We need a wafer transfer robot for the vacuum chambers we sell to university and pilot-line fabs, about 100 a year. Students run these tools: they jog the arm by eye, drive it to the end of its travel at full force and push the blade into closed ports. The buyer's own technician does the repairs. It's a good mid-to-upper-price machine, so spend where it keeps a tool running, not on looks.

It lifts, turns and reaches with a 200 mm wafer. Blade and wafer weigh 1 kg, centred 250 mm ahead of the wrist. The wafer's centre must get 570 mm from the turning axis, straight through the port, and land within 0.2 mm each time. Drawn in, everything swings inside a 520 mm circle. Lift 25 mm within 1 s, turn range 300°, half a turn in 1.5 s. The height must hold when power fails, pumped or vented. The arm works at about 10⁻⁴ Pa; below the floor it's room air. The lid is 140 mm above the chamber floor, and there's 380 mm free beneath. Two people carry it, so 30 kg at most.

The floor opening is 240 x 210 mm, with its own O-ring groove. Round it are twelve M6 threads, three a side, in rows 290 and 264 mm apart; the pitch is 104 mm along the long sides and 90 along the short ones. The turning axis sits 15 mm off centre, lengthways. Our blades straddle a 22 mm key and have two rows 41 mm apart: M3 screws 34 and 77 mm from the wrist axis, 3 mm dowels at 57. The controller stays: three 200 V AC servo channels, 24 V and 5 V, one 50-pin plug. We're a machine shop with lathes, mills and a laser. Nobody here welds for vacuum, and the mill takes plate up to 400 x 300 mm.

# The design

## What the brief turns into

- The payload at 570 mm or more, with the arm's own weight, tips the column with about 12 N m.
- Air pushes on whatever closes the lift's stroke. It acts only when the chamber is pumped, so the lift load changes sign.
- 0.2 mm at the wafer leaves little room for play in gears or hubs.
- Users will hit every end of travel.

## Reaching 570 mm from inside a 520 mm circle

| Option | Outcome |
|---|---|
| Telescopic slide | At least 410 mm of travel on greased sliding guides, in vacuum beside the wafer |
| Motors in the arm | Cables and heat in vacuum |
| Two equal links, belt-coupled | Chosen: only rotary joints in vacuum, and all motors in air |

Both links are 200 mm. Belt ratios of 2:1 at the elbow and 1:2 at the wrist keep the hand on a straight line through the turning axis. The upper arm works from 15° to 160° off that line, so the wrist reaches 400 × cos 15° = 386 mm and the wafer's centre 636 mm. For swinging, the upper arm stands at 117°. The wrist is then 182 mm behind the axis, and the elbow's end sets the circle: 200 + 32 = 232 mm radius.

Two concentric shafts drive this. The outer carries the upper arm and the inner holds the shoulder pulley. Turning the outer alone reaches; turning both together swings the arm.

## Keeping the air out

A sliding seal would carry its film into the vacuum on every stroke. A bought edge-welded bellows avoids that and needs no vacuum welding here. Its mean diameter is 86 mm, so air lifts the carriage with 0.1 × π/4 × 86² ≈ 580 N.

That force decides where the ball screw goes. Set 60 mm to one side, it would load the rails with 35 N m. On the turning axis it adds no moment, so the screw stands there.

Each shaft has a magnetic-fluid seal instead of a rubbing lip: a ring magnet between two toothed rings, with a 0.1 mm gap. At about 0.03 MPa a tooth, eight teeth should hold 0.24 MPa against 0.1. That is an estimate to be tested.

## Drives and what they must give

| Axis | Need | Provided |
|---|---|---|
| Lift | 580 N of air pushing up when pumped, about 120 N of weight down when vented | 1,000 N: 1,000 × 2 / (2π × 0.9) = 354 N mm at the screw, or 236 at a 320 N mm motor through 20:30 teeth |
| Turn, reach | About 0.6 kg m² with the arm out; the payload alone is 0.40. Drawn in, as it swings, at most 0.22 | 3 N m gives 13.6 rad/s² drawn in, so 180°/s in 0.23 s |

The lift brake's 0.32 N m becomes 0.48 at the screw, which holds 1,500 N either way.

Turn and reach each use a 50 W servo, a 50:1 strain wave gearhead and a 24:48 belt. The motor's 0.16 N m × 100 is 16 N m before losses. A planetary gearhead with 3 arcmin of play, halved by the belt, would cost 0.28 mm at the wafer. Keyless locking bushes hold the pulleys on the gearheads and the inner shaft, also without play. They grip 22 N m against 12 N m at most, when the motors brake without power.

At 12 N m the 5GT drive belts pull with 12 / 0.0382 = 314 N and are good for 420. The wrist belt is narrower, 10 mm AT3 with steel cords, good for 485 N, and it sets the current limits: 3 N m each for turn and reach. If a closed port stops the blade's end as well as its side, the two torques add up to 6 N m. No port stands inside the 520 mm circle, and the folded blade ends inside it. So the blade meets a port at least 260 mm from the turning axis, with the wrist at most 182 mm behind that axis. The belt then pulls with 6 × 442 / 260 / 0.0229 = 445 N.

Friction in the gearheads takes a share of the current. Each limit is therefore set on the finished robot, warm, with a spring balance at the hand, and again after a drive is changed.

## Carrying the column

Two size 12 rails, 74 mm apart, carry two blocks each, 35 mm apart in height. The 12 N m tip gives 12 / 0.035 / 2 ≈ 170 N a block. The outer shaft's bearings are 145 mm apart and see about 83 N from it. Elbow and wrist turn on back-to-back angular-contact pairs, preloaded through a picked shim.

## Stops for people who jog by eye

Two urethane buffers stand at each end of the lift, opposite each other about the screw, so a hit puts no moment on the rails. The worst hit is upward in vacuum, with 2,000 N from the drive and 460 N from the air less the weight: 1,230 / 177 = 7 MPa. A dog under the turn pulley meets a padded pin at 32 mm radius, with 3 / 0.032 = 94 N from the turn drive alone. A second padded pin runs in an arc slot and ends the reach both ways. Drawn in, though, the slot runs on to 160°, with the wrist's end 376 + 30 = 406 mm out; to stay in the 520 mm circle it must end short of 125°.

A full-speed swing with the arm out adds up to 0.6 × 3.14² / 2 = 3 J. Even over a pin's whole 4 mm radius that averages 750 N, or 24 N m, more than the bushes grip, so the turn pin needs a longer buffer. What the reach pin must absorb is still to be worked out.

## Pieces for 100 a year

This volume doesn't pay for moulds or dies, so pieces are cut from stock.

| Family | Material | Process and what it asks |
|---|---|---|
| Tub | 6061 | Milled from one plate, 306 x 280 on a 400 x 300 mill: no seam to leak, R10 pocket corners |
| Base, top plate, carriage, brackets, arm links | 6061 | Milled; arm base and forearm have both joint seats cut in one set-up |
| Box panels, arm covers | 5052 | Laser-cut flat sheet, then drilled |
| Neck, seal housing, outer shaft, elbow and wrist posts | 304 | Turned; non-magnetic round the seals |
| Inner shaft, seal sleeve | 420 | Turned, magnetic; the shaft is ground |
| Pole rings | 430 | Turned, teeth and seat in one chucking |
| Large, elbow and wrist pulleys | 6061, hard anodised | Turned from toothed bar; flanges screwed on |

Motors, gearheads, ball screw, rails, bearings, bellows, belts and bushes are bought. Vacuum bearings are 440C with PFPE grease, and blind screw holes in vacuum are vented.

## Leads

No wire enters the vacuum. One harness leaves the box for the 50-pin plug. Motor leads run straight to the motors; encoders, sensors and brake go through a junction board on the base. The carriage's six leads roll in one loop between two clips. A battery keeps the encoders' turn count.

## Building and repairing it

Each seal is stacked on its shaft in the open, then enters its bore as a cartridge. Bellows, neck and seal unit go onto the top plate, followed by the pulleys, the lift, both drives and the base. The nut mount is tightened only then, through holes in the base, so the nut finds the screw's axis.

The box is as large as the floor opening. The tub therefore goes in from above, the drive comes up from below, and the arm is built on in the chamber. To change a drive belt, the raised arm is blocked on the rim, four draw bar screws come out and the carriage runs down.

## Check against the brief

| Target | Verdict |
|---|---|
| Wafer centre at 570 mm | Met: 636 |
| 520 mm swing circle | Met at 117°: 464. Missed at the inner stop until its slot is shortened |
| Lift 25 mm within 1 s | Met by calculation: 30 mm stroke; 25 / 42 = 0.6 s plus ramps |
| Turn 300°, half a turn in 1.5 s | Met: 330°; 1.23 s drawn in by calculation, to be timed |
| 140 mm under the lid | Met: 125 with the lift at its upper buffers |
| 380 mm beneath | Met in place: 334. To be tested when fitting: the drive with its shaft is 387 tall, so it has to be tilted in |
| Floor opening, bolts, blade | Met: the tub has 5 mm clear a side, rim holes 290 x 264, blade rows 41 |
| Controller | Channels, voltages and plug as given. To be asked of the client: has it torque limits, a delayed cut-off and 82 ohm braking resistors? |
| Height holds without power | Met by calculation: 1,500 N against 580 |
| 30 kg | Estimated at 24 to 27; to be weighed |
| 0.2 mm repeat, 10⁻⁴ Pa | To be tested |
| Full-force hits on the stops | Lift to be tested; turn once its buffer is longer, reach once its hit is worked out |
| Blade pushed into a closed port | Not shown for a steady push: 445 N of 485 leaves 8% for pretension and the limit's setting, and the teeth, 445 / 12 = 37 N each, are still to be checked. If short, a lower limit or a wider belt. Hits at speed to be tested, head-on and against the port's edge |
| Cost | Not costed |

The wrist belt is the main weak spot. At the 12 N m that each drive could give, a blade blocked sideways with the wrist over the turning axis would pull it with 524 N, over its 485, and with more when the wrist is further back. The driver trips on its following error, but so that the belt doesn't hang on that alone, turn and reach are both limited to 3 N m. A hit at speed adds the momentum of arm and rotors, which no current limit holds back; what the belt can absorb must be worked out before release, and may call for a slip joint at the hand. Half a turn in 1.5 s needs 0.22 × 3.14 / 0.5 = 1.4 N m plus friction with the arm drawn in, as it swings in the chamber; with the arm out it would take 1.63 s.

Other trade-offs:
- Turn and reach have no brake.
- If the battery's count is lost, the arm must be jogged in by eye before homing.
- One locking bush works in vacuum and is plain steel, protected only by a film of PFPE grease; a stainless one has to be found.
- Mounting the arm inside the chamber makes a full swap slow.

design.py (build123d, millimetres) builds the pieces and their assembly, and ends with product, the parts list, where each made piece names the folder of its shop programs. Part 1 of 4:

FILE: design.py
"""Vacuum wafer transfer robot: lift, turn and reach. The neck's axis is the z axis; heights are given with the lift down."""
import math
from functools import cache

from build123d import *


HEADING, SHOULDER = 244, 117  # where the hand points, and the upper arm's angle from that line
LINK = 200
STROKE, TURN, FOLDED = 30, 165, 90
OVERTRAVEL = 1  # from each end of the stroke to its buffers
EXTEND, RETRACT = 75, 70  # from folded; further back, a blade would meet the elbow cap
ARM_ANGLE, FOREARM_ANGLE = HEADING + SHOULDER, HEADING - SHOULDER
REACH_RANGE = [FOLDED - EXTEND - SHOULDER, FOLDED + RETRACT - SHOULDER]

# Threads, fits and edges
PITCH = {2: 0.4, 2.5: 0.45, 3: 0.5, 4: 0.7, 5: 0.8, 6: 1, 8: 1.25}
CLEARANCE = {2: 2.4, 2.5: 2.9, 3: 3.4, 4: 4.5, 5: 5.5, 6: 6.6}
COUNTERBORE = {3: 6, 4: 7.5, 5: 9.5, 6: 11}
SLIP, PRESS, DOWEL_SLIP, DOWEL_PRESS, LOOSE = 0.03, 0.01, 0.02, 0.02, 0.2
BEARING_PRESS, PRELOAD = 0.015, 0.01  # N7, for outer rings that turn in aluminium; with that, a collar and shim so much shorter than their rib preload a pair with about 300 N
SHIM_D, SHIM_ROOM = 16, 0.2  # the collars are so much short, and a shim picked for each joint makes it up
LEAD_IN, EDGE = 0.5, 0.3
SEAL_LEAD, SEAL_LEAD_ANGLE = 2, 20  # the cone that takes in an O-ring
SEAL_MOUTH = 2 * SEAL_LEAD * math.tan(math.radians(SEAL_LEAD_ANGLE))
LOCK_WASHER = 1.8  # a wedge-locking pair
DRILL_POINT, CENTRE_HOLE = 140, 3
COVER = 1.9  # stock sheet

# Toothed pulleys
PROFILES = {"5GT": (5, 0.57, 1.97, 0.5), "3GT": (3, 0.38, 1.17, 0.25), "AT3": (3, 0.2, 1, 0.15)}  # low-backlash forms: pitch, pitch line over the tips, groove depth, tip radius
GT_GROOVE_R, GT_FLARE, AT_GROOVE_W, AT_FLARE = {"5GT": 1.44, "3GT": 0.85}, 12, 1.5, 25
SMALL_TEETH, LARGE_TEETH = 24, 48
BELT_W, TEETH_W = 15, 15.6  # 5GT: the belt is good for 420 N, and when the motors brake without power it pulls with 314
PULLEY_FLANGE, FLANGE_OVER, FLANGE_BEVEL, PULLEY_SPIGOT_D, FLANGE_SCREW_R = 1.2, 2.4, 0.5, 56, 32
WHEEL_W = TEETH_W + 2 * PULLEY_FLANGE
STOCK_FLANGE, STOCK_FLANGE_OVER = 1.5, 2.5
BUSH_D, BUSH_L, BUSH_HEADS = 22, 13, 2.5  # keyless locking bush 12 x 22

# Drive box
BOX_L, BOX_W, BOX_H, BOX_X = 240, 210, 185, -15
PANEL, SEAM = 4.76, 0.3  # 3/16 inch plate
TOP_EDGE, BASE_EDGE = 7, 3.5
TOP_T, BASE_T = 17, 13
TOP_Z = BOX_H - TOP_T
PANEL_SCREW_INSET, PANEL_SCREW_Z, PANEL_SINK_D, PANEL_SINK = 15, (8.5, 173), 6.5, 2.4
EARTH_X, EARTH_Z = 58, 27
FRAME_EARTH, STAR_WASHER, LUG_T = (44, 86), 0.6, 0.8
HARNESS_D, HARNESS_Y, HARNESS_Z, GROMMET_HOLE = 16, 55, 28, 22
POST_D, POSTS = 15.875, [(80, -80), (80, 80)]  # 5/8 inch bar
PILLAR_X, PILLAR_BOLT_Y, PILLAR_BOLT_SINK_D, PILLAR_BOLT_SINK = -96, (0, -36), 17, 3.5
WELL_D, TOP_SINK, PULLEY_ROOM_D, PULLEY_ROOM, BELT_ROOM = 112, 7.5, 47, 9.5, (80, 44)
TOP_POCKETS = [(-52, -78, 58, 20), (-84, 68, 66, 30), (36, -78, 58, 20)]  # x, y, length, width
BASE_SINK, BASE_POCKETS = 8, [(-1, -69, 50, 50), (27, -70, 36, 20), (-3, 67, 70, 46), (57, -13, 40, 66)]  # the first two clear the turn motor and its plug

# Neck and tub
NECK_D, NECK_FLANGE_D, NECK_H, NECK_FOOT, NECK_HEAD = 116, 138, 96, 8.5, 16.5
NECK_FOOT_R, NECK_SCREWS, NECK_BLEND = 63, 6, 1
NECK_BORE, NECK_HEAD_R, NECK_SPIGOT_D, NECK_SPIGOT, NECK_RING = 108, 60.25, 112, 3, 129
TUB_Z = BOX_H + NECK_H
TUB_L, TUB_W, TUB_H, TUB_CORNER, TUB_EDGE = 230, 200, 53, 12, 2.5
RIM_L, RIM_W, RIM_T, RIM_R, RIM_EDGE = 306, 280, 18, 20, 1.5
RIM_HOLE_INSET, RIM_PITCH_X, RIM_PITCH_Y, RIM_SINK = 8, 104, 90, 6.5
POCKET_L, POCKET_W, POCKET_DEPTH, POCKET_R, POCKET_FILLET = 196, 170, 45, 10, 3
TUB_BORE, TUB_SINK = 104, 8
TUB_FLOOR = TUB_H + RIM_T - POCKET_DEPTH
GROOVE_W, GROOVE_DEPTH = 2.65, 1.5  # for a cord of 2

# Lift
PILLAR_T, PILLAR_W, LIFT_Y = 18, 108, -18
PILLAR_FACE, PILLAR_BACK = PILLAR_X + PILLAR_T / 2, PILLAR_X - PILLAR_T / 2
PILLAR_DOWEL_Y, PILLAR_FOOT_Y = (-60, 24), (-58, -18, 22)
RAIL_W, RAIL_H, RAIL_L, RAIL_Z, RAIL_PITCH, RAIL_SEAT, RAIL_SPAN = 12, 8, 120, 22, 25, 1, 74  # MGN12
RAIL_X, RAIL_Y = PILLAR_FACE - RAIL_SEAT, (LIFT_Y - RAIL_SPAN / 2, LIFT_Y + RAIL_SPAN / 2)
RAIL_SCREW_Z = [RAIL_Z + 10 + k * RAIL_PITCH for k in range(5)]
BLOCK_W, BLOCK_L, BLOCK_H, BLOCK_HOLES, BLOCK_THREAD, BLOCK_Z = 27, 34.7, 13, (20, 15), 3.5, (41, 76)  # MGN12C
CHEEK_T, CHEEK_W, CHEEK_Z, CHEEK_SINK, CHEEK_SCREW_X, CHEEK_DOWEL_Y = 20, 30, 28, 3, 5, 10
CHEEK_X = RAIL_X + BLOCK_H + CHEEK_T / 2
# The ball screw stands on the neck's axis, so that the air's push on the bellows tilts nothing.
SCREW_D, SCREW_LEAD, SCREW_Z, SCREW_TOP, SCREW_SEAT_D, SCREW_ROOM_D = 12, 2, 4, 106, 10, 14
NUT_D, NUT_L, NUT_FLANGE, NUT_SCREW_R, NUT_SCREW_ANGLES = 20, 28, 5, 14.5, (60, 120, 240, 300)  # SFK1202
MOUNT_L, MOUNT_W, MOUNT_H, MOUNT_BOSS, MOUNT_EAR, MOUNT_SCREWS, MOUNT_FLOAT, DRIVER_HOLE = 48, 38, 19, 26, 9, (37, 26), 0.75, 5.5
SUPPORT_L, SUPPORT_W, SUPPORT_H, SUPPORT_LIP_D, SUPPORT_SCREWS, SUPPORT_SINK = 32, 68, 18, 17, (20, 56), 5.5
SUPPORT_BEARING, SUPPORT_NIP = (8, 22, 7), 0.2  # 708A; the pair stands proud, so that the retainer clamps it
SUPPORT_BEARING_Z = BASE_T - SUPPORT_NIP
RETAINER_T, RETAINER_PITCH, RETAINER_ROOM = 4, 23, (46, 35, 10)
LIFT_CENTRES, LIFT_MOTOR_ANGLE, LIFT_MOTOR_Z = 100.4, 135, 55  # belt 276-3GT
LIFT_TEETH, LIFT_PULLEY_Z, LIFT_PULLEY_W, LIFT_BELT_W = (20, 30), 32, 11, 6
BRIDGE_W, BRIDGE_T, BRIDGE_ROOM_D, BRIDGE_MOUTH = 46, 6, 32, 28
BRIDGE_IN, BRIDGE_OUT, BRIDGE_SINK_W, BRIDGE_SINK = 6, 2, 10, 5.5  # pushed in, the bridge lets the belt pass a flange
TENSION_TRAVEL = 3
# Each end of the lift has two buffers, opposite each other about the screw, so that an overtravel puts no moment on the rails.
BUFFER_D, BUFFER_H, STOP_STUD, STOP_WASHER, UPPER_STOP = 15, 10, 8, 1, (64, 14)
SENSOR_D, SENSOR_L, SENSOR_GAP, SENSOR_PITCH = 5, 30, 0.5, 0.5
FLAG_T, FLAG_L, FLAG_W, FLAG_R, FLAG_REACH, FLAG_PITCH = 1.21, 13, 13, 4, 9, 6.5
LIFT_FLAG, LIFT_SENSOR_Y = (-71, -39), -36.5
LIMIT_PAST = 1.5  # the limit sensor stands so far past the stroke: it is off at the top of the stroke, and on at the buffers

# Carriage and rotary drives
CARRIAGE_Z, CARRIAGE_T = 93, 13
CARRIAGE_TOP = CARRIAGE_Z + CARRIAGE_T
MOUNT_Z = CARRIAGE_Z - MOUNT_H
CARRIAGE_BACK, CARRIAGE_NOSE, CARRIAGE_NOSE_W, CARRIAGE_EAR, CARRIAGE_W, CARRIAGE_R = -74.5, 77, (72, 30), 46, 196, 6
NOTCH_W, NOTCH_Y, NOTCH_R = 57, 41.5, 4
DOG_R, DOG_TRACK, DOG_POCKET, STOP_THREAD = 32, 10, 5, 6
DRIVE_Y = 69.9  # belt 325-5GT
BRACKET_L, BRACKET_W, BRACKET_T, BRACKET_SCREWS = 90, 54, 6, (75, 32)
GEAR_W, GEAR_T, GEAR_PILOT, GEAR_NOSE, GEAR_SCREWS, GEAR_RECESS, GEAR_SHAFT, GEAR_RATIO = 53, 15, 48, 15, 44, 38, 38, 50
ADAPTER_T, ADAPTER_SPIGOT = 7, 2
MOTOR_W, MOTOR_PILOT, MOTOR_SCREW_R, MOTOR_SHAFT, MOTOR_SHAFT_L, MOTOR_FLANGE = 40, 30, 23, 8, 25, 6  # 40 mm servo flange
MOTOR_FLAT_AT, SHAFT_FLAT, WAVE_HUB_D, WAVE_SCREW_Z = 6, 0.5, 14, -1.5
SERVO_L, LIFT_SERVO_L = 57, 109
TURN_FACE, REACH_FACE = CARRIAGE_Z - BRACKET_T, CARRIAGE_TOP
DRIVE_PULLEY_W = 17
TURN_PULLEY_Z, REACH_PULLEY_Z, REACH_SINK = 106.8, 125.6, 3.2
LIMIT_PIN_R, LIMIT_PIN_ANGLE, LIMIT_SLOT_W, LIMIT_SLOT_DEPTH = 22, 210, 9, 5
REACH_FLAG_R, REACH_FLAG_Z = 42.5, REACH_PULLEY_Z + PULLEY_FLANGE - FLAG_T
REACH_SENSOR_Z = REACH_FLAG_Z + FLAG_T / 2
SENSOR_POST_X, SENSOR_POST_T, SENSOR_POST_W, SENSOR_POST_H, SENSOR_POST_PITCH = 52, 10, 20, 27, 12
DRAW_BAR_D, DRAW_BARS, DRAW_BAR_SEAT, DRAW_BAR_SINK = 10, (84, 48), 1.5, 1.5
END_COVER_D, END_COVER_T, END_COVER_SPIGOT, END_COVER_BORE, END_COVER_SCREW_R = 108, 7, 3, 47, 30.75
END_COVER_ROOM_D, END_COVER_ROOM, END_COVER_SINK = 82, 1.4, 3.3  # room for the reach pulley's upper flange

# Seal unit and bellows
HOUSING_Z, HOUSING_TOP, HOUSING_D, HOUSING_LIP_D, HOUSING_LIP = 150, 315, 68, 45, 6
HOUSING_FLANGE_D, HOUSING_FLANGE, HOUSING_SCREW_R = 96, 9, 42
HOUSING_HOLE = 6.6  # on its M5 screws the housing can be set a degree each way, so that the bellows is never twisted
END_COVER_Z = HOUSING_Z - END_COVER_T
MAIN_BEARING, UPPER_BEARING, SLIM_BEARING = (35, 55, 10), (12, 24, 6), (12, 21, 5)  # 6907; 6901 and 71901; 6801 and 71801
WAVE, SEAL_GAP, STACK_PLAY = 1, 0.1, 0.3
OUTER_SPACER, OUTER_POLE, OUTER_MAGNET, SLEEVE_D, SLEEVE_L, SPACER_BORE = 6, 10, 5, 41, 40, 49
INNER_SPACER, INNER_POLE, INNER_MAGNET, INNER_D = 4, 7, 4, 14.2
POLE_TOOTH, OUTER_POLE_GROOVE, INNER_POLE_GROOVE = 0.6, 2.5, 1.5
MAIN_Z = (HOUSING_Z + END_COVER_SPIGOT + WAVE, HOUSING_TOP - HOUSING_LIP - MAIN_BEARING[2])
OUTER_POLE_Z = (MAIN_Z[1] - OUTER_SPACER - 2 * OUTER_POLE - OUTER_MAGNET, MAIN_Z[1] - OUTER_SPACER - OUTER_POLE)
OUTER_Z, OUTER_TOP, OUTER_HEAD_D, OUTER_BORE, OUTER_PILOT_D, OUTER_SCREW_R, SLEEVE_RING_Z = 132, 328, 44, 18, 32.5, 13.5, 280
LOCK_NUT_D, LOCK_NUT_T, LOCK_NUT_PITCH, LOCK_NUT_HOLE, LOCK_NUT_HOLE_DEPTH, LOCK_NUT_HOLE_Z = 44, 8, 1.5, 3.5, 2.5, 3.3
UPPER_BEARING_Z, LOWER_BEARING_Z = OUTER_TOP - WAVE - UPPER_BEARING[2], OUTER_Z + 1
INNER_POLE_Z = (UPPER_BEARING_Z - INNER_SPACER - 2 * INNER_POLE - INNER_MAGNET, UPPER_BEARING_Z - INNER_SPACER - INNER_POLE)
SHAFT_D, SHAFT_Z, SHAFT_SHORT, TUBE_D, SLIM_TUBE_D = 12, (109, 387.3), 0.3, 15.5, 14.8
CIRCLIP_T, CIRCLIP_GROOVE_D, CIRCLIP_GROOVE_W, CIRCLIP_Z = 1, 11.5, 1.1, UPPER_BEARING_Z + UPPER_BEARING[2]  # DIN 471, 12 x 1
BELLOWS_FOOT_D, BELLOWS_FOOT, BELLOWS_SUNK, BELLOWS_HEAD, BELLOWS_D, BELLOWS_BORE, BELLOWS_FOLDS = 118, 6, 2, 10, 98, 74, 20
BELLOWS_Z = (BOX_H - BELLOWS_SUNK + BELLOWS_FOOT, HOUSING_TOP - HOUSING_FLANGE - BELLOWS_HEAD)
BELLOWS_RINGS = (110, 71)
BELLOWS_FLAT = 57  # from the axis to the flat on the foot, which clocks the holes in the head

# Shoulder
HUB_D, HUB_Z, FLANGE_D, FLANGE_Z, FLANGE_T, RING_T = 57, 316, 100, 342, 4, 11
HUB_SEAT, HUB_SCREW_R, FLANGE_BOSS_D, FLANGE_BOSS, RING_SPIGOT_D, RING_SPIGOT, RING_SCREW_R = 1, 18, 50, 4, 60, 2, 42
HUB_NECK_D, HUB_BORE, HUB_TOP, HUB_FLOAT = 28, 20, 370, 0.8
RING_Z = FLANGE_Z + FLANGE_T
ARM_Z = RING_Z + RING_T

# Upper arm
SHOULDER_R, ELBOW_R, WRIST_R = 58, 32, 30
ARM_BASE_T, ARM_BODY_H, ARM_LIP, ELBOW_PLATE_X, ELBOW_PLATE_T = 8.5, 34, 3, 171, 4
BODY_Z = ARM_Z + ARM_BASE_T
ARM_TOP = BODY_Z + ARM_BODY_H
ARM_SCREW_AT, ARM_SCREW_INSET, ARM_COVER_AT, ARM_COVER_INSET, ELBOW_SCREW_AT = (3, 97, 189), 5, (13, 88, 152), 6.5, 170
VENT_D, LOW_VENT_Z, HIGH_VENT_Z = 1.2, 373.5, 388
ARM_WALL, ARM_SINK, SHOULDER_SINK, ARM_DOWEL_AT = 9, 4.3, 3.5, 50
ARM_POCKETS, ARM_POCKET_DEPTH = [(70, 36, 60), (146, 60, 40)], 5  # x, length, width
ARM_IDLER, ARM_ROLLER, ARM_JOURNAL, ARM_THROW = (100, 4.7), (15, 35, 15.9), 13, 2.5  # belt 600-5GT; 3202; the throw takes up 2 of belt each way
ARM_TEETH_Z, PULLEY_BOSS, ELBOW_FLANGE = 372.5, 1, 2
SHOULDER_PULLEY_Z = ARM_TEETH_Z - PULLEY_FLANGE
SHOULDER_BEARING_Z = SHOULDER_PULLEY_Z - PULLEY_BOSS - UPPER_BEARING[2]
POST_PILOT_D = 10
ELBOW_FOOT_D, ELBOW_FOOT, ELBOW_SCREW_R = 28, 4.5, 10
ELBOW_HUB_Z = ARM_TEETH_Z + TEETH_W
ELBOW_HUB_D, ELBOW_BORE, ELBOW_SPIGOT_D, ELBOW_SPIGOT, ELBOW_HUB_SCREW_R, ELBOW_DOWEL_R, ELBOW_PULLEY_SCREW_R = 44, 20, 27, 2, 18, 19, 14.6
ECCENTRIC_FOOT, ECCENTRIC_COLLAR, ECCENTRIC_WALL, ECCENTRIC_PIN, ECCENTRIC_PIN_DEPTH = 3, 1.25, 1.1, 2.2, 4

# Forearm and wrist
FOREARM_Z, FOREARM_H, CAP_D, CAP_H = 401, 17, 48, 5
FOREARM_TOP = FOREARM_Z + FOREARM_H
FOREARM_COVER_AT, FOREARM_COVER_INSET, WRIST_SCREW_R = (35, 100, 165), 3.5, 9.5
FOREARM_VENT, FOREARM_VENT_D, FOREARM_SPOT_X, FOREARM_SPOT_D, FOREARM_SPOT = (134, -7), 2.2, 57, 15, 1
FOREARM_FLOOR, FOREARM_WALL, WRIST_ROOM_R, CAP_SCREW_R, CAP_ROOM_D, CAP_ROOM = 3.5, 5.7, 25, 18.5, 26, 3.5
FLOOR_Z = FOREARM_Z + FOREARM_FLOOR
FOREARM_BELT_W, FOREARM_IDLER = 10, (132, 8.1)  # belt 516-AT3, good for 485 N; with the arm folded, the payload pulls with 345 when the motors brake with 12 N m, and a blade blocked at a port with 445 at the drivers' limits
FOREARM_ROLLER, FOREARM_ROLLER_Z, FOREARM_THROW = (15, 28, 10), 405.4, 2.2  # 3902; the throw takes up 1.2 of belt each way
IDLER_BOSS_D, IDLER_BOSS, IDLER_SINK, WRIST_WELL = 8, 2, 4.2, 1
FOREARM_FLANGE_Z, FOREARM_FLANGE, FOREARM_TEETH_W, WRIST_FLANGE_BORE, WRIST_FLANGE_OVER, WRIST_FLANGE_SCREW_R = 404, 1.2, 10.3, 30, 1.8, 18.5
FOREARM_TEETH_Z = FOREARM_FLANGE_Z + FOREARM_FLANGE
FOREARM_TEETH_TOP = FOREARM_TEETH_Z + FOREARM_TEETH_W
DISC_D, DISC_T, DISC_BOSS, DISC_SCREW_R = 25, 3, 0.4, 3.5
KEY, KEY_Z = (3, 8, 1.8, 1.4), 410.3  # DIN 6885: width, length, depth in the shaft and in the hub
ELBOW_BEARING_Z = (ARM_TEETH_Z + 0.5, FOREARM_Z + ELBOW_SPIGOT - UPPER_BEARING[2])
WRIST_FOOT_D, WRIST_FOOT, WRIST_BEARING_Z, WRIST_NECK_D, WRIST_SPIGOT_D, WRIST_PULLEY_TOP, WRIST_PLATE_SCREW_R = 26, 2.5, (407.5, 417), 41, 26, 422, 17
WRIST_Z, WRIST_W, WRIST_H, WRIST_STEP, TONGUE_L, TONGUE_T = 419, 53, 9, 27, 83, 3
TONGUE_KEY_W, TONGUE_KEY_L, TONGUE_KEY_R, BLADE_ROWS, BLADE_SCREW_X, BLADE_DOWEL_X = 22, 68, 5, 41, (34, 77), 57
WRIST_CAP_D, WRIST_CAP_SCREW_R, WRIST_SINK = 50, 21.5, 3.2
WAFER_REACH = 250  # from the wrist to the middle of blade and wafer
WRIST_SLOT = 2.4  # the hand can be set 4 degrees each way, over half a tooth

# Junction board
BOARD_AT, BOARD_L, BOARD_W, BOARD_T, BOARD_HOLES, STANDOFF = (57, -13), 90, 62, 1.6, (82, 54), 8  # its length lies along y
BOARD_Z = BASE_T + STANDOFF
JST = {"PH": (2, 3.9, 4.5, 6, 8), "XH": (2.5, 4.9, 5.75, 7, 9.8), "VH": (3.96, 3.9, 8.5, 10.9, 16.5)}  # pitch, length beyond the pins, width, height, height with the plug
PLUGS = {"Supply": ("VH", 8), "Harness": ("XH", 8), "Encoder": ("XH", 5), "Sensor": ("XH", 3), "Brake": ("XH", 2), "Battery": ("PH", 2)}  # no plug fits a header of another kind
PIN_ROW, VH_HOLE = 0.525, 1.7  # how far a header's pins stand off its middle
HEADERS = {  # kind, x, y
    "J1": ("Supply", 21, 6), "J2": ("Harness", 24, 21), "J3": ("Encoder", -29, 21), "J4": ("Encoder", -13, 21), "J5": ("Encoder", 3, 21),
    "J6": ("Sensor", -29, -21), "J7": ("Sensor", -15, -21), "J8": ("Sensor", 33, -21), "J9": ("Battery", -40, 12), "J10": ("Brake", -22, 11),
    "J11": ("Sensor", 21.5, -21),
}
CLAMP_X, CLAMP_PITCH, CLAMP_H, SHEATH_X = 80, 24, 30, 70
CLIP_T, CLIP_W, CLIP_TAB = 1.5, 10, 5.5
LOOP_X, LOOP_D, LOOP_CLIP_Y, LOOP_POST = 82, 12.7, -10, 35  # the carriage's six leads roll in one loop between two clips
CELL_D, CELL_L, CELL_SCREW = 14.5, 25, (48, -84)  # ER14250

COIL, COIL_R = (202, 79), 55
PLUG_L, PLUG_W, PLUG_T, PLUG_GRIP = 66, 37, 18, 10  # Honda MR-50
PLUG_MOUTH_Y, PLUG_SCREW_PITCH, PLUG_LATCH = 6, 43, (6, 8, 1)
PLUG_AT, PLUG_ALONG, PLUG_UP = (218, 106, 61), (-11, 64, 16.5), (0.19, -0.215, 0.96)


# Places
def polar(r, angle):
    return r * math.cos(math.radians(angle)), r * math.sin(math.radians(angle))


def circle_of(r, count, start=0):
    return [polar(r, start + k * 360 / count) for k in range(count)]


def corners(dx, dy, x=0, y=0):
    return [(x + a * dx / 2, y + b * dy / 2) for a in (-1, 1) for b in (-1, 1)]


def above(z, points=((0, 0),)):
    """Holes or screws that enter a face from above."""
    return [Pos(x, y, z) for x, y in points]


def below(z, points=((0, 0),)):
    return [Pos(x, y, z) * Rot(180, 0, 0) for x, y in points]


def facing(way, points):
    return [Plane(origin=p, x_dir=(0, 0, 1), z_dir=way).location for p in points]


def flanks(r0, r1, stations, inset):
    """Points along both straight flanks of a link, and the flank's outward direction there."""
    nx = (r0 - r1) / LINK
    ny = math.sqrt(1 - nx * nx)
    return [(((r0 - inset) * nx + s * ny, side * ((r0 - inset) * ny - s * nx)), (nx, side * ny)) for s in stations for side in (-1, 1)]


def along(r0, r1, stations, inset):
    return [p for p, _ in flanks(r0, r1, stations, inset)]


def panel_planes(inset=0):
    """Front, cable end, rear and label end: each face's plane (x to the right, y up) and its width."""
    ways = [((0, -1), BOX_W, BOX_L), ((1, 0), BOX_L, BOX_W), ((0, 1), BOX_W, BOX_L), ((-1, 0), BOX_L, BOX_W)]
    return [(Plane((BOX_X + a * (depth / 2 - inset), b * (depth / 2 - inset), 0), (-b, a, 0), (a, b, 0)), width) for (a, b), depth, width in ways]


def panel_holes(width, heights=PANEL_SCREW_Z):
    return [(k * (width / 2 - PANEL_SCREW_INSET), z) for z in heights for k in (-1, 0, 1)]


def panel_screws(inset, heights=PANEL_SCREW_Z):
    return [plane.location * Pos(x, z) for plane, width in panel_planes(inset) for x, z in panel_holes(width, heights)]


def tip_r(teeth, profile):
    pitch, cord = PROFILES[profile][:2]
    return teeth * pitch / (2 * math.pi) - cord


def clip_eye(bore):
    """The middle of a P-clip's loop, from its screw and its seat."""
    return bore / 2 + CLIP_TAB, bore / 2 + CLIP_T


PILLAR_BOLTS = [(PILLAR_X, y) for y in PILLAR_BOLT_Y]
PILLAR_DOWELS = [(PILLAR_X, y) for y in PILLAR_DOWEL_Y]
FOOT_SCREWS = [(PILLAR_X, y) for y in PILLAR_FOOT_Y] + POSTS
NECK_FOOT_SCREWS, NECK_HEAD_SCREWS = circle_of(NECK_FOOT_R, NECK_SCREWS), circle_of(NECK_HEAD_R, NECK_SCREWS)
HOUSING_SCREWS, END_COVER_SCREWS = circle_of(HOUSING_SCREW_R, 6, 30), circle_of(END_COVER_SCREW_R, 6)
CHEEK_SCREWS = [(CHEEK_X + k * CHEEK_SCREW_X, y) for y in RAIL_Y for k in (-1, 1)]
CHEEK_DOWELS = [(CHEEK_X, y + CHEEK_DOWEL_Y) for y in RAIL_Y]
BLOCK_SCREWS = [p for z in BLOCK_Z for p in corners(*BLOCK_HOLES, 0, z)]
LOWER_STOPS, UPPER_STOPS = corners(*SUPPORT_SCREWS)[::3], [(k * UPPER_STOP[0], k * UPPER_STOP[1]) for k in (-1, 1)]  # the lower two share the support's threads
LOWER_STOP_L = CARRIAGE_Z - OVERTRAVEL - BUFFER_H - STOP_WASHER - SUPPORT_H - BASE_T
UPPER_STOP_L = TOP_Z - STOP_WASHER - BUFFER_H - OVERTRAVEL - STROKE - CARRIAGE_TOP
SENSOR_POST_SCREWS = [(SENSOR_POST_X, k * SENSOR_POST_PITCH / 2) for k in (-1, 1)]
WAVE_SCREWS = [((1, 0, 0), MOTOR_SHAFT / 2 - SHAFT_FLAT), ((0, 1, 0), MOTOR_SHAFT / 2)]  # the way each faces, and where it meets the shaft
NUT_SCREWS = [polar(NUT_SCREW_R, a) for a in NUT_SCREW_ANGLES]
MOTOR_SCREWS = circle_of(MOTOR_SCREW_R, 2, 45)
LIFT_MOTOR, BRIDGE_LEGS = polar(LIFT_CENTRES, LIFT_MOTOR_ANGLE), [polar(MOTOR_SCREW_R, LIFT_MOTOR_ANGLE + a) for a in (-90, 0, 90)]
BRIDGE_SCREWS = [(LIFT_MOTOR[0] + x, LIFT_MOTOR[1] + y) for x, y in BRIDGE_LEGS]
TURN_BRACKET_SCREWS, REACH_BRACKET_SCREWS = corners(*BRACKET_SCREWS, 0, -DRIVE_Y), corners(*BRACKET_SCREWS, 0, DRIVE_Y)
STANDOFFS = corners(*BOARD_HOLES[::-1], *BOARD_AT)
LOOP_SCREWS = [(LOOP_X + k * clip_eye(LOOP_D)[0], LOOP_CLIP_Y) for k in (-1, 1)]  # in the carriage and on the base
CLAMP_SCREWS = [(CLAMP_X, HARNESS_Y + k * CLAMP_PITCH / 2) for k in (-1, 1)]
FLAG_SCREWS = [(0, k * FLAG_PITCH / 2) for k in (-1, 1)]
LIFT_SENSOR_Z = [CARRIAGE_TOP + FLAG_T / 2 + lift for lift in (0, STROKE + LIMIT_PAST)]
FLANGE_SCREWS, DISC_SCREWS = circle_of(FLANGE_SCREW_R, 4, 45), circle_of(DISC_SCREW_R, 3, 60)
UPPER_FLANGE = Pos(0, 0, WHEEL_W) * Rot(0, 0, 30) * Rot(180, 0, 0)
ELBOW_PULLEY_SCREWS, WRIST_FLANGE_SCREWS = circle_of(ELBOW_PULLEY_SCREW_R, 6, 30), circle_of(WRIST_FLANGE_SCREW_R, 4, 45)
PULLEY_DOWEL = [polar(OUTER_SCREW_R, 30)]
OUTER_SCREWS, HUB_SCREWS, HUB_DOWEL, RING_SCREWS = circle_of(OUTER_SCREW_R, 6), circle_of(HUB_SCREW_R, 6, 30), [(HUB_SCREW_R, 0)], circle_of(RING_SCREW_R, 6, 30)
ARM_FLANKS = flanks(SHOULDER_R, ELBOW_R, ARM_SCREW_AT, ARM_SCREW_INSET) + [((ARM_SCREW_INSET - SHOULDER_R, 0), (-1, 0))]
ELBOW_FLANKS = flanks(SHOULDER_R, ELBOW_R, [ELBOW_SCREW_AT], ARM_SCREW_INSET) + [((LINK + ELBOW_R - ARM_SCREW_INSET, 0), (1, 0))]
ARM_SCREWS, ELBOW_PLATE_SCREWS = [p for p, _ in ARM_FLANKS], [p for p, _ in ELBOW_FLANKS]
ARM_DOWELS = along(SHOULDER_R, ELBOW_R, [ARM_DOWEL_AT], ARM_SCREW_INSET)
ARM_COVER_SCREWS = along(SHOULDER_R, ELBOW_R, ARM_COVER_AT, ARM_COVER_INSET) + [(ARM_COVER_INSET - SHOULDER_R, 0)]
FOREARM_COVER_SCREWS = along(ELBOW_R, WRIST_R, FOREARM_COVER_AT, FOREARM_COVER_INSET)
ELBOW_POST_SCREWS, ELBOW_HUB_SCREWS, ELBOW_DOWEL = circle_of(ELBOW_SCREW_R, 4, 45), circle_of(ELBOW_HUB_SCREW_R, 6), [polar(ELBOW_DOWEL_R, 150)]
CAP_SCREWS, WRIST_POST_SCREWS = circle_of(CAP_SCREW_R, 3, 30), circle_of(WRIST_SCREW_R, 4, 45)
WRIST_SCREWS, WRIST_CAP_SCREWS = circle_of(WRIST_PLATE_SCREW_R, 4), circle_of(WRIST_CAP_SCREW_R, 4, 45)
PLUG_SCREWS = facing((1, 0, 0), [(PLUG_W / 2 - 1, PLUG_MOUTH_Y + k * PLUG_SCREW_PITCH / 2, 0) for k in (-1, 1)])


# Holes, as features that cut downward from their place
def point_of(d):
    return d / 2 / math.tan(math.radians(DRILL_POINT / 2))


def pilot_of(d):
    """The drill before a reamer."""
    return round(d - 0.15, 1)


class Bored(BasePartObject):
    """A hole of revolution, given as (diameter, depth) from its mouth inward."""

    def __init__(self, *steps):
        points = [(0, 0), *steps] + [(0, steps[-1][1])] * bool(steps[-1][0])
        face = Face(Wire.make_polygon([(d / 2, 0, -z) for d, z in points]))
        super().__init__(part=Solid.revolve(face, 360, Axis.Z), mode=Mode.SUBTRACT)


class Through(Bored):
    def __init__(self, d, length):
        super().__init__((d, 0), (d, length))


class Tapped(Bored):
    """A blind thread, drilled three pitches deeper."""

    def __init__(self, d, depth):
        core, end = d - PITCH[d], depth + 3 * PITCH[d]
        super().__init__((d, 0), (d, depth), (core, depth), (core, end), (0, end + point_of(core)))


class Reamed(Bored):
    """A blind dowel hole."""

    def __init__(self, d, depth):
        core = pilot_of(d)
        super().__init__((d, 0), (d, depth), (core, depth), (core, depth + 0.8), (0, depth + 0.8 + point_of(core)))


class Counterbored(Bored):
    def __init__(self, screw, length, sink, d=None):
        d = d or COUNTERBORE[screw]
        super().__init__((d, 0), (d, sink), (CLEARANCE[screw], sink), (CLEARANCE[screw], length))


class Countersunk(Bored):
    """For a head to ISO 10642."""

    def __init__(self, screw, length):
        head, d = 2.24 * screw, CLEARANCE[screw]
        super().__init__((head, 0), (d, (head - d) / 2), (d, length))


class Seat(Bored):
    """A bore with a lead-in at its mouth."""

    def __init__(self, d, depth, lead=LEAD_IN):
        super().__init__((d + 2 * lead, 0), (d, lead), (d, depth))


class CentreHole(Bored):
    def __init__(self):
        super().__init__((CENTRE_HOLE, 0), (0, CENTRE_HOLE / 2))


# Sketches
def section(points, datum=0):
    """The half section of a turned piece from (diameter, height) or (diameter, height, chamfer)."""
    at, outline = [Vector(p[0] / 2, p[1] - datum) for p in points], []
    for k, p in enumerate(points):
        sides = (at[k - 1], at[(k + 1) % len(at)])
        outline += [at[k] + (side - at[k]).normalized() * p[2] for side in sides] if len(p) > 2 else [at[k]]
    with BuildSketch(Plane.XZ) as half:
        Polygon(*outline, align=None)
    return half.sketch


def ring_section(bore, d, length, edge=EDGE):
    return section([(bore, 0, edge), (d, 0, edge), (d, length, edge), (bore, length, edge)])


def link_outline(r0, r1, inset=0, z=0):
    """Two round ends, LINK apart, and their tangents."""
    (a, b), reach = along(r0, r1, [0], inset), math.sqrt(LINK**2 - (r0 - r1) ** 2)
    c, d = along(r0, r1, [reach], inset)
    with BuildSketch(Plane.XY.offset(z)) as plan:
        with BuildLine():
            ThreePointArc(b, (inset - r0, 0), a)
            Line(a, c)
            ThreePointArc(c, (LINK + r1 - inset, 0), d)
            Line(d, b)
        make_face()
    return plan.sketch


def toothed_bar(teeth, profile, z=0, bore=0):
    """The section of pulley stock: grooves with flared flanks and rounded tips, whose bottom is round (GT) or flat (AT)."""
    tip, (depth, rounding), radius = tip_r(teeth, profile), PROFILES[profile][2:], GT_GROOVE_R.get(profile, 0)
    (x, y), (dx, dy) = (polar(radius, 90 + GT_FLARE), polar(depth, GT_FLARE)) if radius else ((0, AT_GROOVE_W / 2), polar(1.2 * depth, AT_FLARE))
    with BuildSketch(Plane.XY.offset(z)) as bar:
        Circle(tip)
        with PolarLocations(tip - depth + radius, teeth, 180 / teeth):
            if radius:
                Circle(radius, mode=Mode.SUBTRACT)
            Polygon((x, -y), (x + dx, -y - dy), (x + dx, y + dy), (x, y), align=None, mode=Mode.SUBTRACT)
        fillet(bar.vertices().filter_by(lambda v: math.hypot(v.X, v.Y) > tip - 0.01), rounding)
        if bore:
            Circle(bore / 2, mode=Mode.SUBTRACT)
    return bar.sketch


def keyway(bore, key, z=0):
    with BuildSketch(Plane.XY.offset(z)) as way:
        Rectangle(bore / 2 + key[3], key[0], align=(Align.MIN, Align.CENTER))
    return way.sketch


def key_seat(shaft, key, z):
    with BuildSketch(Plane.YZ.offset(shaft / 2 - key[2])) as seat:
        with Locations((0, z)):
            SlotOverall(key[1], key[0], rotation=90)
    return seat.sketch


def face_groove(ring, z):
    """For an O-ring of that bore and a cord of 2."""
    with BuildSketch(Plane.XY.offset(z)) as groove:
        Circle(ring / 2 + 1 + GROOVE_W / 2)
        Circle(ring / 2 + 1 - GROOVE_W / 2, mode=Mode.SUBTRACT)
    return groove.sketch


def top_edges(part):
    return part.faces().sort_by(Axis.Z)[-1].outer_wire().edges()


# Drive box
def make_top_plate():
    rebate = TOP_T - TOP_EDGE
    with BuildPart() as plate:
        with BuildSketch():
            with Locations((BOX_X, 0)):
                Rectangle(BOX_L - 2 * PANEL, BOX_W - 2 * PANEL)
        extrude(amount=rebate)
        with BuildSketch(Plane.XY.offset(rebate)):
            with Locations((BOX_X, 0)):
                Rectangle(BOX_L, BOX_W)
        extrude(amount=TOP_EDGE)
        with Locations(above(TOP_T)):
            Through(WELL_D, TOP_T)
        with BuildSketch(Plane.XY.offset(TOP_T)) as seat:  # the bellows' foot goes in one way only
            Circle(BELLOWS_FOOT_D / 2)
            split(bisect_by=Plane.XZ.offset(BELLOWS_FLAT), keep=Keep.BOTTOM)
            fillet(seat.vertices().group_by(Axis.Y)[0], 5)
        extrude(amount=-BELLOWS_SUNK, mode=Mode.SUBTRACT)
        chamfer(plate.faces().sort_by(Axis.Z)[-1].inner_wires()[0].edges(), EDGE)
        with BuildSketch():  # room for the reach drive's pulley and belt, and pockets for lightness
            with Locations((0, DRIVE_Y)):
                RectangleRounded(*BELT_ROOM, 9, align=(Align.CENTER, Align.MAX))
            for x, y, length, width in TOP_POCKETS:
                with Locations((x, y)):
                    RectangleRounded(length, width, 9)
        extrude(amount=TOP_SINK, mode=Mode.SUBTRACT)
        with Locations(below(0, [(0, DRIVE_Y)])):
            Through(PULLEY_ROOM_D, PULLEY_ROOM)
        with Locations(above(TOP_T, PILLAR_BOLTS)):
            Counterbored(6, TOP_T, PILLAR_BOLT_SINK, PILLAR_BOLT_SINK_D)
        with Locations(below(0, NECK_FOOT_SCREWS)):
            Counterbored(5, TOP_T, TOP_SINK)
        with Locations(below(0, POSTS + UPPER_STOPS)):
            Tapped(5, 10)
        with Locations(below(0, PILLAR_DOWELS)):
            Reamed(4 + DOWEL_SLIP, 5.5)
        with Locations([Pos(0, 0, -TOP_Z) * p for p in panel_screws(PANEL, PANEL_SCREW_Z[1:])]):
            Tapped(3, 6.5)
    return plate.part


def make_base_plate():
    with BuildPart() as plate:
        with BuildSketch():
            with Locations((BOX_X, 0)):
                Rectangle(BOX_L, BOX_W)
        extrude(amount=BASE_EDGE)
        with BuildSketch(Plane.XY.offset(BASE_EDGE)):
            with Locations((BOX_X, 0)):
                Rectangle(BOX_L - 2 * PANEL, BOX_W - 2 * PANEL)
        extrude(amount=BASE_T - BASE_EDGE)
        with BuildSketch(Plane.XY.offset(BASE_T)):
            for x, y, length, width in BASE_POCKETS:
                with Locations((x, y)):
                    RectangleRounded(length, width, 9)
        extrude(amount=-BASE_SINK, mode=Mode.SUBTRACT)
        with BuildSketch(Plane.XY.offset(BASE_T)):  # for the ball screw's retainer and lock nut
            RectangleRounded(*RETAINER_ROOM[:2], 4.5)
        extrude(amount=-RETAINER_ROOM[2], mode=Mode.SUBTRACT)
        for width, depth in ((CLEARANCE[4], BASE_T), (BRIDGE_SINK_W, BRIDGE_SINK)):  # the lift belt is tensioned from below
            with BuildSketch():
                with Locations(BRIDGE_SCREWS), Locations(polar((BRIDGE_OUT - BRIDGE_IN) / 2, LIFT_MOTOR_ANGLE)):
                    SlotCenterToCenter(BRIDGE_IN + BRIDGE_OUT, width, rotation=LIFT_MOTOR_ANGLE)
            extrude(amount=depth, mode=Mode.SUBTRACT)
        with Locations(below(0, FOOT_SCREWS)):
            Countersunk(5, BASE_T)
        with Locations(below(0, corners(*SUPPORT_SCREWS))):
            Counterbored(5, BASE_T, SUPPORT_SINK)
        with Locations(below(0, corners(*MOUNT_SCREWS))):  # a driver reaches the nut mount's screws
            Through(DRIVER_HOLE, BASE_T)
        for size, points in ((3, STANDOFFS), (4, [FRAME_EARTH, CELL_SCREW, LOOP_SCREWS[1]])):
            with Locations(above(BASE_T, points)):
                Tapped(size, 2 * size)
        with Locations(above(BASE_T, CLAMP_SCREWS)):
            Through(4, BASE_T)
        with Locations(panel_screws(PANEL, PANEL_SCREW_Z[:1])):
            Tapped(3, 6.5)
    return plate.part


def panel(width, more_screws=(), window=None):
    """One of four panels, each of which covers the edge of the next."""
    left, low, high = PANEL + SEAM - width / 2, BASE_EDGE + SEAM, BOX_H - TOP_EDGE - SEAM
    with BuildPart() as sheet:
        with BuildSketch():
            with Locations((left, low)):
                Rectangle(width / 2 - left, high - low, align=Align.MIN)
            if window:
                with Locations(window):
                    Circle(GROMMET_HOLE / 2, mode=Mode.SUBTRACT)
        extrude(amount=PANEL)
        with Locations(above(PANEL, [*panel_holes(width), *more_screws])):
            Counterbored(3, PANEL, PANEL_SINK + STAR_WASHER, PANEL_SINK_D)
    return sheet.part


def make_front_panel():
    return panel(BOX_L)


def make_rear_panel():
    return panel(BOX_L, more_screws=[(BOX_X - EARTH_X, EARTH_Z)])


def make_end_panel():
    return panel(BOX_W)


def make_cable_panel():
    return panel(BOX_W, window=(HARNESS_Y, HARNESS_Z))


def make_corner_post():
    length = TOP_Z - BASE_T
    with BuildPart() as post:
        revolve(section([(0, 0), (POST_D, 0, LEAD_IN), (POST_D, length, LEAD_IN), (0, length)]), Axis.Z)
        with Locations(above(length) + below(0)):
            Tapped(5, 14)
        with Locations(facing((1, 0, 0), [(POST_D / 2, 0, length / 2)])):
            Through(5.5, POST_D)  # for a tommy bar
    return post.part


# Neck and tub
def make_neck():
    head = NECK_H - NECK_HEAD
    recess = BELLOWS_FOOT - BELLOWS_SUNK
    spigot, top = NECK_SPIGOT_D - LOOSE, NECK_H + NECK_SPIGOT
    with BuildPart() as neck:
        revolve(section([
            (BELLOWS_FOOT_D, 0, LEAD_IN), (NECK_FLANGE_D, 0, LEAD_IN), (NECK_FLANGE_D, NECK_FOOT, LEAD_IN), (NECK_D, NECK_FOOT), (NECK_D, head),
            (NECK_FLANGE_D, head, LEAD_IN), (NECK_FLANGE_D, NECK_H, EDGE), (spigot, NECK_H), (spigot, top, LEAD_IN), (NECK_BORE, top, EDGE),
            (NECK_BORE, recess, EDGE), (BELLOWS_FOOT_D, recess)]), Axis.Z)
        fillet(neck.edges().filter_by(GeomType.CIRCLE).filter_by(lambda edge: abs(2 * edge.radius - NECK_D) < 0.01), NECK_BLEND)
        extrude(face_groove(NECK_RING, NECK_H), -GROOVE_DEPTH, mode=Mode.SUBTRACT)
        with Locations(below(0, NECK_FOOT_SCREWS)):
            Through(5, NECK_FOOT)
        with Locations(above(NECK_H, NECK_HEAD_SCREWS)):
            Tapped(5, 9)
    return neck.part


def make_tub():
    top = TUB_H + RIM_T
    rim_holes = [(BOX_X + k * RIM_PITCH_X, side * (RIM_W / 2 - RIM_HOLE_INSET)) for k in (-1, 0, 1) for side in (-1, 1)]
    rim_holes += [(BOX_X + side * (RIM_L / 2 - RIM_HOLE_INSET), k * RIM_PITCH_Y) for k in (-1, 0, 1) for side in (-1, 1)]
    with BuildPart() as tub:
        with BuildSketch() as body:
            with Locations((BOX_X, 0)):
                Rectangle(TUB_L, TUB_W)
            chamfer(body.vertices(), TUB_CORNER)
        extrude(amount=TUB_H)
        chamfer(tub.edges().group_by(Axis.Z)[0], TUB_EDGE)
        with BuildSketch(Plane.XY.offset(TUB_H)):
            with Locations((BOX_X, 0)):
                RectangleRounded(RIM_L, RIM_W, RIM_R)
        extrude(amount=RIM_T)
        chamfer(top_edges(tub.part), RIM_EDGE)
        with BuildSketch(Plane.XY.offset(top)):
            with Locations((BOX_X, 0)):
                RectangleRounded(POCKET_L, POCKET_W, POCKET_R)
        extrude(amount=-POCKET_DEPTH, mode=Mode.SUBTRACT)
        fillet(tub.edges().filter_by_position(Axis.Z, TUB_FLOOR - 0.1, TUB_FLOOR + 0.1).filter_by(Plane.XY), POCKET_FILLET)
        chamfer(tub.faces().sort_by(Axis.Z)[-1].inner_wires()[0].edges(), LEAD_IN)
        with Locations(below(0)):
            Through(TUB_BORE, TUB_FLOOR)
            Seat(NECK_SPIGOT_D, NECK_SPIGOT + 0.5, EDGE)
        with Locations(above(TUB_FLOOR, NECK_HEAD_SCREWS)):
            Counterbored(5, TUB_FLOOR, TUB_SINK)
        with Locations(above(top, rim_holes)):
            Counterbored(6, RIM_T, RIM_SINK)
    return tub.part


def make_pillar():
    height, face = TOP_Z - BASE_T, PILLAR_T / 2
    sensors = [(face, LIFT_SENSOR_Y - LIFT_Y, z - BASE_T) for z in LIFT_SENSOR_Z]
    with BuildPart() as pillar:
        with BuildSketch():
            Rectangle(PILLAR_T, PILLAR_W)
            with Locations([(face, y - LIFT_Y) for y in RAIL_Y]):
                Rectangle(2 * RAIL_SEAT, RAIL_W + 0.05, mode=Mode.SUBTRACT)
        extrude(amount=height)
        with Locations(facing((1, 0, 0), [(face - RAIL_SEAT, y - LIFT_Y, z - BASE_T) for y in RAIL_Y for z in RAIL_SCREW_Z])):
            Tapped(3, 7.5)
        with Locations(facing((1, 0, 0), sensors)):
            Through(SENSOR_D, PILLAR_T)
            Through(6.5, 8)
        with Locations(above(height, [(0, y - LIFT_Y) for y in PILLAR_BOLT_Y])):
            Tapped(6, 12)
        with Locations(above(height, [(0, y - LIFT_Y) for y in PILLAR_DOWEL_Y])):
            Reamed(4 - DOWEL_PRESS, 5)
        with Locations(below(0, [(0, y - LIFT_Y) for y in PILLAR_FOOT_Y])):
            Tapped(5, 14)
    return pillar.part


def make_cheek():
    height = CARRIAGE_Z - CHEEK_Z
    with BuildPart() as cheek:
        with BuildSketch():
            Rectangle(CHEEK_T, CHEEK_W)
        extrude(amount=height)
        with Locations(facing((1, 0, 0), [(CHEEK_T / 2, y, z - CHEEK_Z) for y, z in BLOCK_SCREWS])):
            Counterbored(3, CHEEK_T, CHEEK_SINK)
        with Locations(above(height, [(k * CHEEK_SCREW_X, 0) for k in (-1, 1)])):
            Tapped(5, 14)
        with Locations(above(height, [(0, CHEEK_DOWEL_Y)])):
            Reamed(4 - DOWEL_PRESS, 4)
    return cheek.part

def make_screw_support():
    """Its lip takes the pull of the vacuum, which four screws round the bore lead straight into the base."""
    with BuildPart() as block:
        with BuildSketch():
            RectangleRounded(SUPPORT_L, SUPPORT_W, 3)
        extrude(amount=SUPPORT_H)
        with Locations(below(0)):
            Through(SUPPORT_LIP_D, SUPPORT_H)
            Seat(SUPPORT_BEARING[1], 2 * SUPPORT_BEARING[2] - SUPPORT_NIP)
        with Locations(below(0, corners(RETAINER_PITCH, RETAINER_PITCH))):
            Tapped(3, 7)
        with Locations(below(0, corners(*SUPPORT_SCREWS))):
            Through(5, SUPPORT_H)
    return block.part


def make_nut_mount():
    """It floats on its four screws, which are tightened last, with the lift down: so the nut finds the screw's axis."""
    with BuildPart() as mount:
        with BuildSketch(Plane.XY.offset(MOUNT_H)):
            RectangleRounded(MOUNT_L, MOUNT_W, 3)
        extrude(amount=-MOUNT_EAR)
        with BuildSketch():
            Rectangle(MOUNT_BOSS, MOUNT_W)
        extrude(amount=MOUNT_H)
        with Locations(below(0)):
            Through(SCREW_ROOM_D, MOUNT_H)
        with Locations(below(0, NUT_SCREWS)):
            Tapped(4, 8.5)
        with Locations(below(0, corners(*MOUNT_SCREWS))):
            Through(4 + 2 * MOUNT_FLOAT, MOUNT_H)
    return mount.part


def make_bearing_retainer():
    with BuildPart() as plate:
        with BuildSketch():
            RectangleRounded(SUPPORT_L, SUPPORT_L, 3)
            Circle(SUPPORT_LIP_D / 2 + 0.5, mode=Mode.SUBTRACT)
        extrude(amount=RETAINER_T)
        with Locations(above(RETAINER_T, corners(RETAINER_PITCH, RETAINER_PITCH))):
            Through(CLEARANCE[3], RETAINER_T)
    return plate.part


def make_motor_bridge():
    """The motor stands on it, and the belt leaves by its open corner."""
    height = LIFT_MOTOR_Z - BASE_T
    with BuildPart() as bridge:
        with BuildSketch():
            RectangleRounded(BRIDGE_W, BRIDGE_W, 3)
        extrude(amount=height)
        with BuildSketch():
            Circle(BRIDGE_ROOM_D / 2)
            with Locations((BRIDGE_W / 2, -BRIDGE_W / 2)):
                Rectangle(2 * BRIDGE_MOUTH, 2 * BRIDGE_MOUTH)
        extrude(amount=height - BRIDGE_T, mode=Mode.SUBTRACT)
        with Locations(above(height)):
            Seat(MOTOR_PILOT, BRIDGE_T)
        with Locations(above(height, [(-x, y) for x, y in MOTOR_SCREWS])):
            Tapped(4, 7)
        with Locations(below(0, BRIDGE_LEGS)):
            Tapped(4, 9)
    return bridge.part


def make_flag():
    with BuildPart() as flag:
        with BuildSketch():
            with Locations((FLAG_REACH - FLAG_L / 2, 0)):
                RectangleRounded(FLAG_L, FLAG_W, FLAG_R)
            with Locations(FLAG_SCREWS):
                Circle(CLEARANCE[3] / 2, mode=Mode.SUBTRACT)
        extrude(amount=FLAG_T)
    return flag.part


def make_carriage():
    with BuildPart() as plate:
        with BuildSketch() as plan:
            Rectangle(2 * CARRIAGE_EAR, CARRIAGE_W)
            root, tip = (w / 2 for w in CARRIAGE_NOSE_W)
            Polygon((CARRIAGE_EAR, -root), (CARRIAGE_NOSE, -tip), (CARRIAGE_NOSE, tip), (CARRIAGE_EAR, root), align=None)
            with Locations((0, LIFT_Y)):
                Rectangle(-CARRIAGE_BACK, PILLAR_W, align=(Align.MAX, Align.CENTER))
            fillet(plan.vertices(), CARRIAGE_R)
            with Locations([(0, k * (NOTCH_Y + NOTCH_W)) for k in (-1, 1)]):
                RectangleRounded(NOTCH_W, 2 * NOTCH_W, NOTCH_R, mode=Mode.SUBTRACT)
            with Locations(REACH_BRACKET_SCREWS):
                SlotCenterToCenter(TENSION_TRAVEL, CLEARANCE[4], rotation=90, mode=Mode.SUBTRACT)
            Circle(SCREW_ROOM_D / 2, mode=Mode.SUBTRACT)
        extrude(amount=CARRIAGE_T)
        with BuildSketch(Plane.XY.offset(CARRIAGE_T)):  # the turn dog's track
            Circle(DOG_R + DOG_TRACK / 2)
            Circle(DOG_R - DOG_TRACK / 2, mode=Mode.SUBTRACT)
        extrude(amount=-DOG_POCKET, mode=Mode.SUBTRACT)
        with Locations(below(0, corners(*DRAW_BARS))):
            Counterbored(5, CARRIAGE_T, DRAW_BAR_SINK)
        with Locations(above(CARRIAGE_T, corners(*DRAW_BARS))):
            Through(DRAW_BAR_D, DRAW_BAR_SEAT)
        flag = [(LIFT_FLAG[0], LIFT_FLAG[1] + y) for _, y in FLAG_SCREWS]
        with Locations(above(CARRIAGE_T, flag)):
            Tapped(3, 6)
        for d, points in ((CLEARANCE[5], CHEEK_SCREWS), (4 + DOWEL_SLIP, CHEEK_DOWELS), (4, corners(*MOUNT_SCREWS) + TURN_BRACKET_SCREWS + LOOP_SCREWS[:1]),
                          (CLEARANCE[4], SENSOR_POST_SCREWS), (SENSOR_D, [(DOG_R, 0)]), (STOP_THREAD, [(-DOG_R, 0)])):
            with Locations(above(CARRIAGE_T, points)):
                Through(d, CARRIAGE_T)
    return plate.part


def make_sensor_post():
    """It holds the reach sensor to the rim of its flag."""
    with BuildPart() as post:
        with BuildSketch():
            Rectangle(SENSOR_POST_T, SENSOR_POST_W)
        extrude(amount=SENSOR_POST_H)
        with Locations(facing((1, 0, 0), [(SENSOR_POST_T / 2, 0, REACH_SENSOR_Z - CARRIAGE_TOP)])):
            Through(SENSOR_D, SENSOR_POST_T)
        with Locations(below(0, [(0, y) for _, y in SENSOR_POST_SCREWS])):
            Tapped(4, 8.5)
    return post.part


def drive_bracket(slotted):
    """The turn drive's hangs under the carriage on slots, the reach drive's lies on it over slots: all their screws are reached from below."""
    with BuildPart() as bracket:
        with BuildSketch():
            RectangleRounded(BRACKET_L, BRACKET_W, 3)
            with Locations(corners(*BRACKET_SCREWS)):
                if slotted:
                    SlotCenterToCenter(TENSION_TRAVEL, CLEARANCE[4], rotation=90, mode=Mode.SUBTRACT)
                else:
                    Circle(4 / 2, mode=Mode.SUBTRACT)
        extrude(amount=BRACKET_T)
        with Locations(below(0)):
            Seat(GEAR_PILOT, BRACKET_T)
        with Locations(above(BRACKET_T, corners(GEAR_SCREWS, GEAR_SCREWS))):
            Through(4, BRACKET_T)
    return bracket.part


def make_turn_bracket():
    return drive_bracket(slotted=True)


def make_reach_bracket():
    return drive_bracket(slotted=False)


def make_motor_adapter():
    with BuildPart() as adapter:
        with BuildSketch():
            RectangleRounded(GEAR_W, GEAR_W, 3)
        extrude(amount=ADAPTER_T)
        with BuildSketch(Plane.XY.offset(ADAPTER_T)):
            Circle((GEAR_RECESS - SLIP) / 2)
        extrude(amount=ADAPTER_SPIGOT)
        chamfer(top_edges(adapter.part), LEAD_IN)
        with Locations(below(0)):
            Seat(MOTOR_PILOT, ADAPTER_T + ADAPTER_SPIGOT)
        with Locations(below(0, corners(GEAR_SCREWS, GEAR_SCREWS))):
            Through(CLEARANCE[4], ADAPTER_T)
        with Locations(below(0, MOTOR_SCREWS)):
            Through(4, ADAPTER_T)
    return adapter.part


def spacer(bore, d, length):
    with BuildPart() as ring:
        revolve(ring_section(bore, d, length), Axis.Z)
    return ring.part


def make_draw_bar():
    return spacer(CLEARANCE[5], DRAW_BAR_D - 0.1, END_COVER_Z - CARRIAGE_TOP + 2 * DRAW_BAR_SEAT)


def pulley_flange(bore, tip, over, thickness, size, screws):
    """Its bevelled face looks up, at the belt."""
    d = 2 * (tip + over)
    with BuildPart() as flange:
        revolve(section([(bore, 0), (d, 0), (d, thickness - FLANGE_BEVEL), (2 * tip, thickness), (bore, thickness)]), Axis.Z)
        with Locations(below(0, screws)):
            Countersunk(size, thickness)
    return flange.part


def make_pulley_flange():
    with BuildPart() as flange:
        add(pulley_flange(PULLEY_SPIGOT_D, tip_r(LARGE_TEETH, "5GT"), FLANGE_OVER, PULLEY_FLANGE, 2, FLANGE_SCREWS))
        with Locations(below(0, [(DOG_R, 0)])):  # for the turn dog
            Through(CLEARANCE[4], PULLEY_FLANGE)
    return flange.part


def make_reach_flag():
    """The reach pulley's lower flange. Half of its rim stands out: with turn at home, that half faces the sensor while the arm is drawn in."""
    with BuildPart() as flag:
        with BuildSketch():
            Circle(REACH_FLAG_R)
            split(bisect_by=Plane.XZ, keep=Keep.TOP)
            Circle(tip_r(LARGE_TEETH, "5GT") + FLANGE_OVER)
            Circle((PULLEY_SPIGOT_D + LOOSE) / 2, mode=Mode.SUBTRACT)
        extrude(amount=FLAG_T)
        with Locations(below(0, FLANGE_SCREWS)):
            Countersunk(2, FLAG_T)
    return flag.part


@cache
def large_wheel(flanges):
    """The teeth between two spigots, with the threads for the lower flange or for both."""
    spigot = PULLEY_SPIGOT_D - SLIP
    with BuildPart() as wheel:
        extrude(toothed_bar(LARGE_TEETH, "5GT", PULLEY_FLANGE), TEETH_W)
        revolve(section([(0, 0), (spigot, 0, EDGE), (spigot, WHEEL_W, EDGE), (0, WHEEL_W)]), Axis.Z)
        with Locations([side * p for side in (Pos(), UPPER_FLANGE)[:flanges] for p in below(PULLEY_FLANGE, FLANGE_SCREWS)]):
            Tapped(2, 5.5)
            Seat(2, 1, EDGE)  # so that the screw's head lands on the thin flange alone
    return wheel.part


def make_turn_pulley():
    with BuildPart() as pulley:
        add(large_wheel(2))
        with Locations(below(0)):
            Through(SHAFT_D + LOOSE, WHEEL_W)
            Seat(BUSH_D, BUSH_L + BUSH_HEADS)
        with Locations(below(PULLEY_FLANGE, [(DOG_R, 0)])):
            Tapped(4, 10)
        with Locations(above(WHEEL_W, [polar(LIMIT_PIN_R, LIMIT_PIN_ANGLE)])):
            Tapped(STOP_THREAD, 8.5)
    return pulley.part


def make_reach_pulley():
    web = OUTER_Z - REACH_PULLEY_Z
    with BuildPart() as pulley:
        add(large_wheel(2))
        with Locations(above(WHEEL_W)):
            Seat(OUTER_PILOT_D, WHEEL_W - web)
        with Locations(below(0)):
            Seat(17, web, EDGE)
        with BuildSketch():  # the limit pin's slot ends the reach both ways
            with BuildLine(mode=Mode.PRIVATE) as path:
                CenterArc((0, 0), LIMIT_PIN_R, LIMIT_PIN_ANGLE - ARM_ANGLE - REACH_RANGE[1], EXTEND + RETRACT)
            SlotArc(path.edge(), LIMIT_SLOT_W)
        extrude(amount=LIMIT_SLOT_DEPTH, mode=Mode.SUBTRACT)
        with Locations(below(0, OUTER_SCREWS)):
            Counterbored(3, web, REACH_SINK)
        with Locations(below(0, PULLEY_DOWEL)):
            Through(3 + DOWEL_SLIP, web)
    return pulley.part
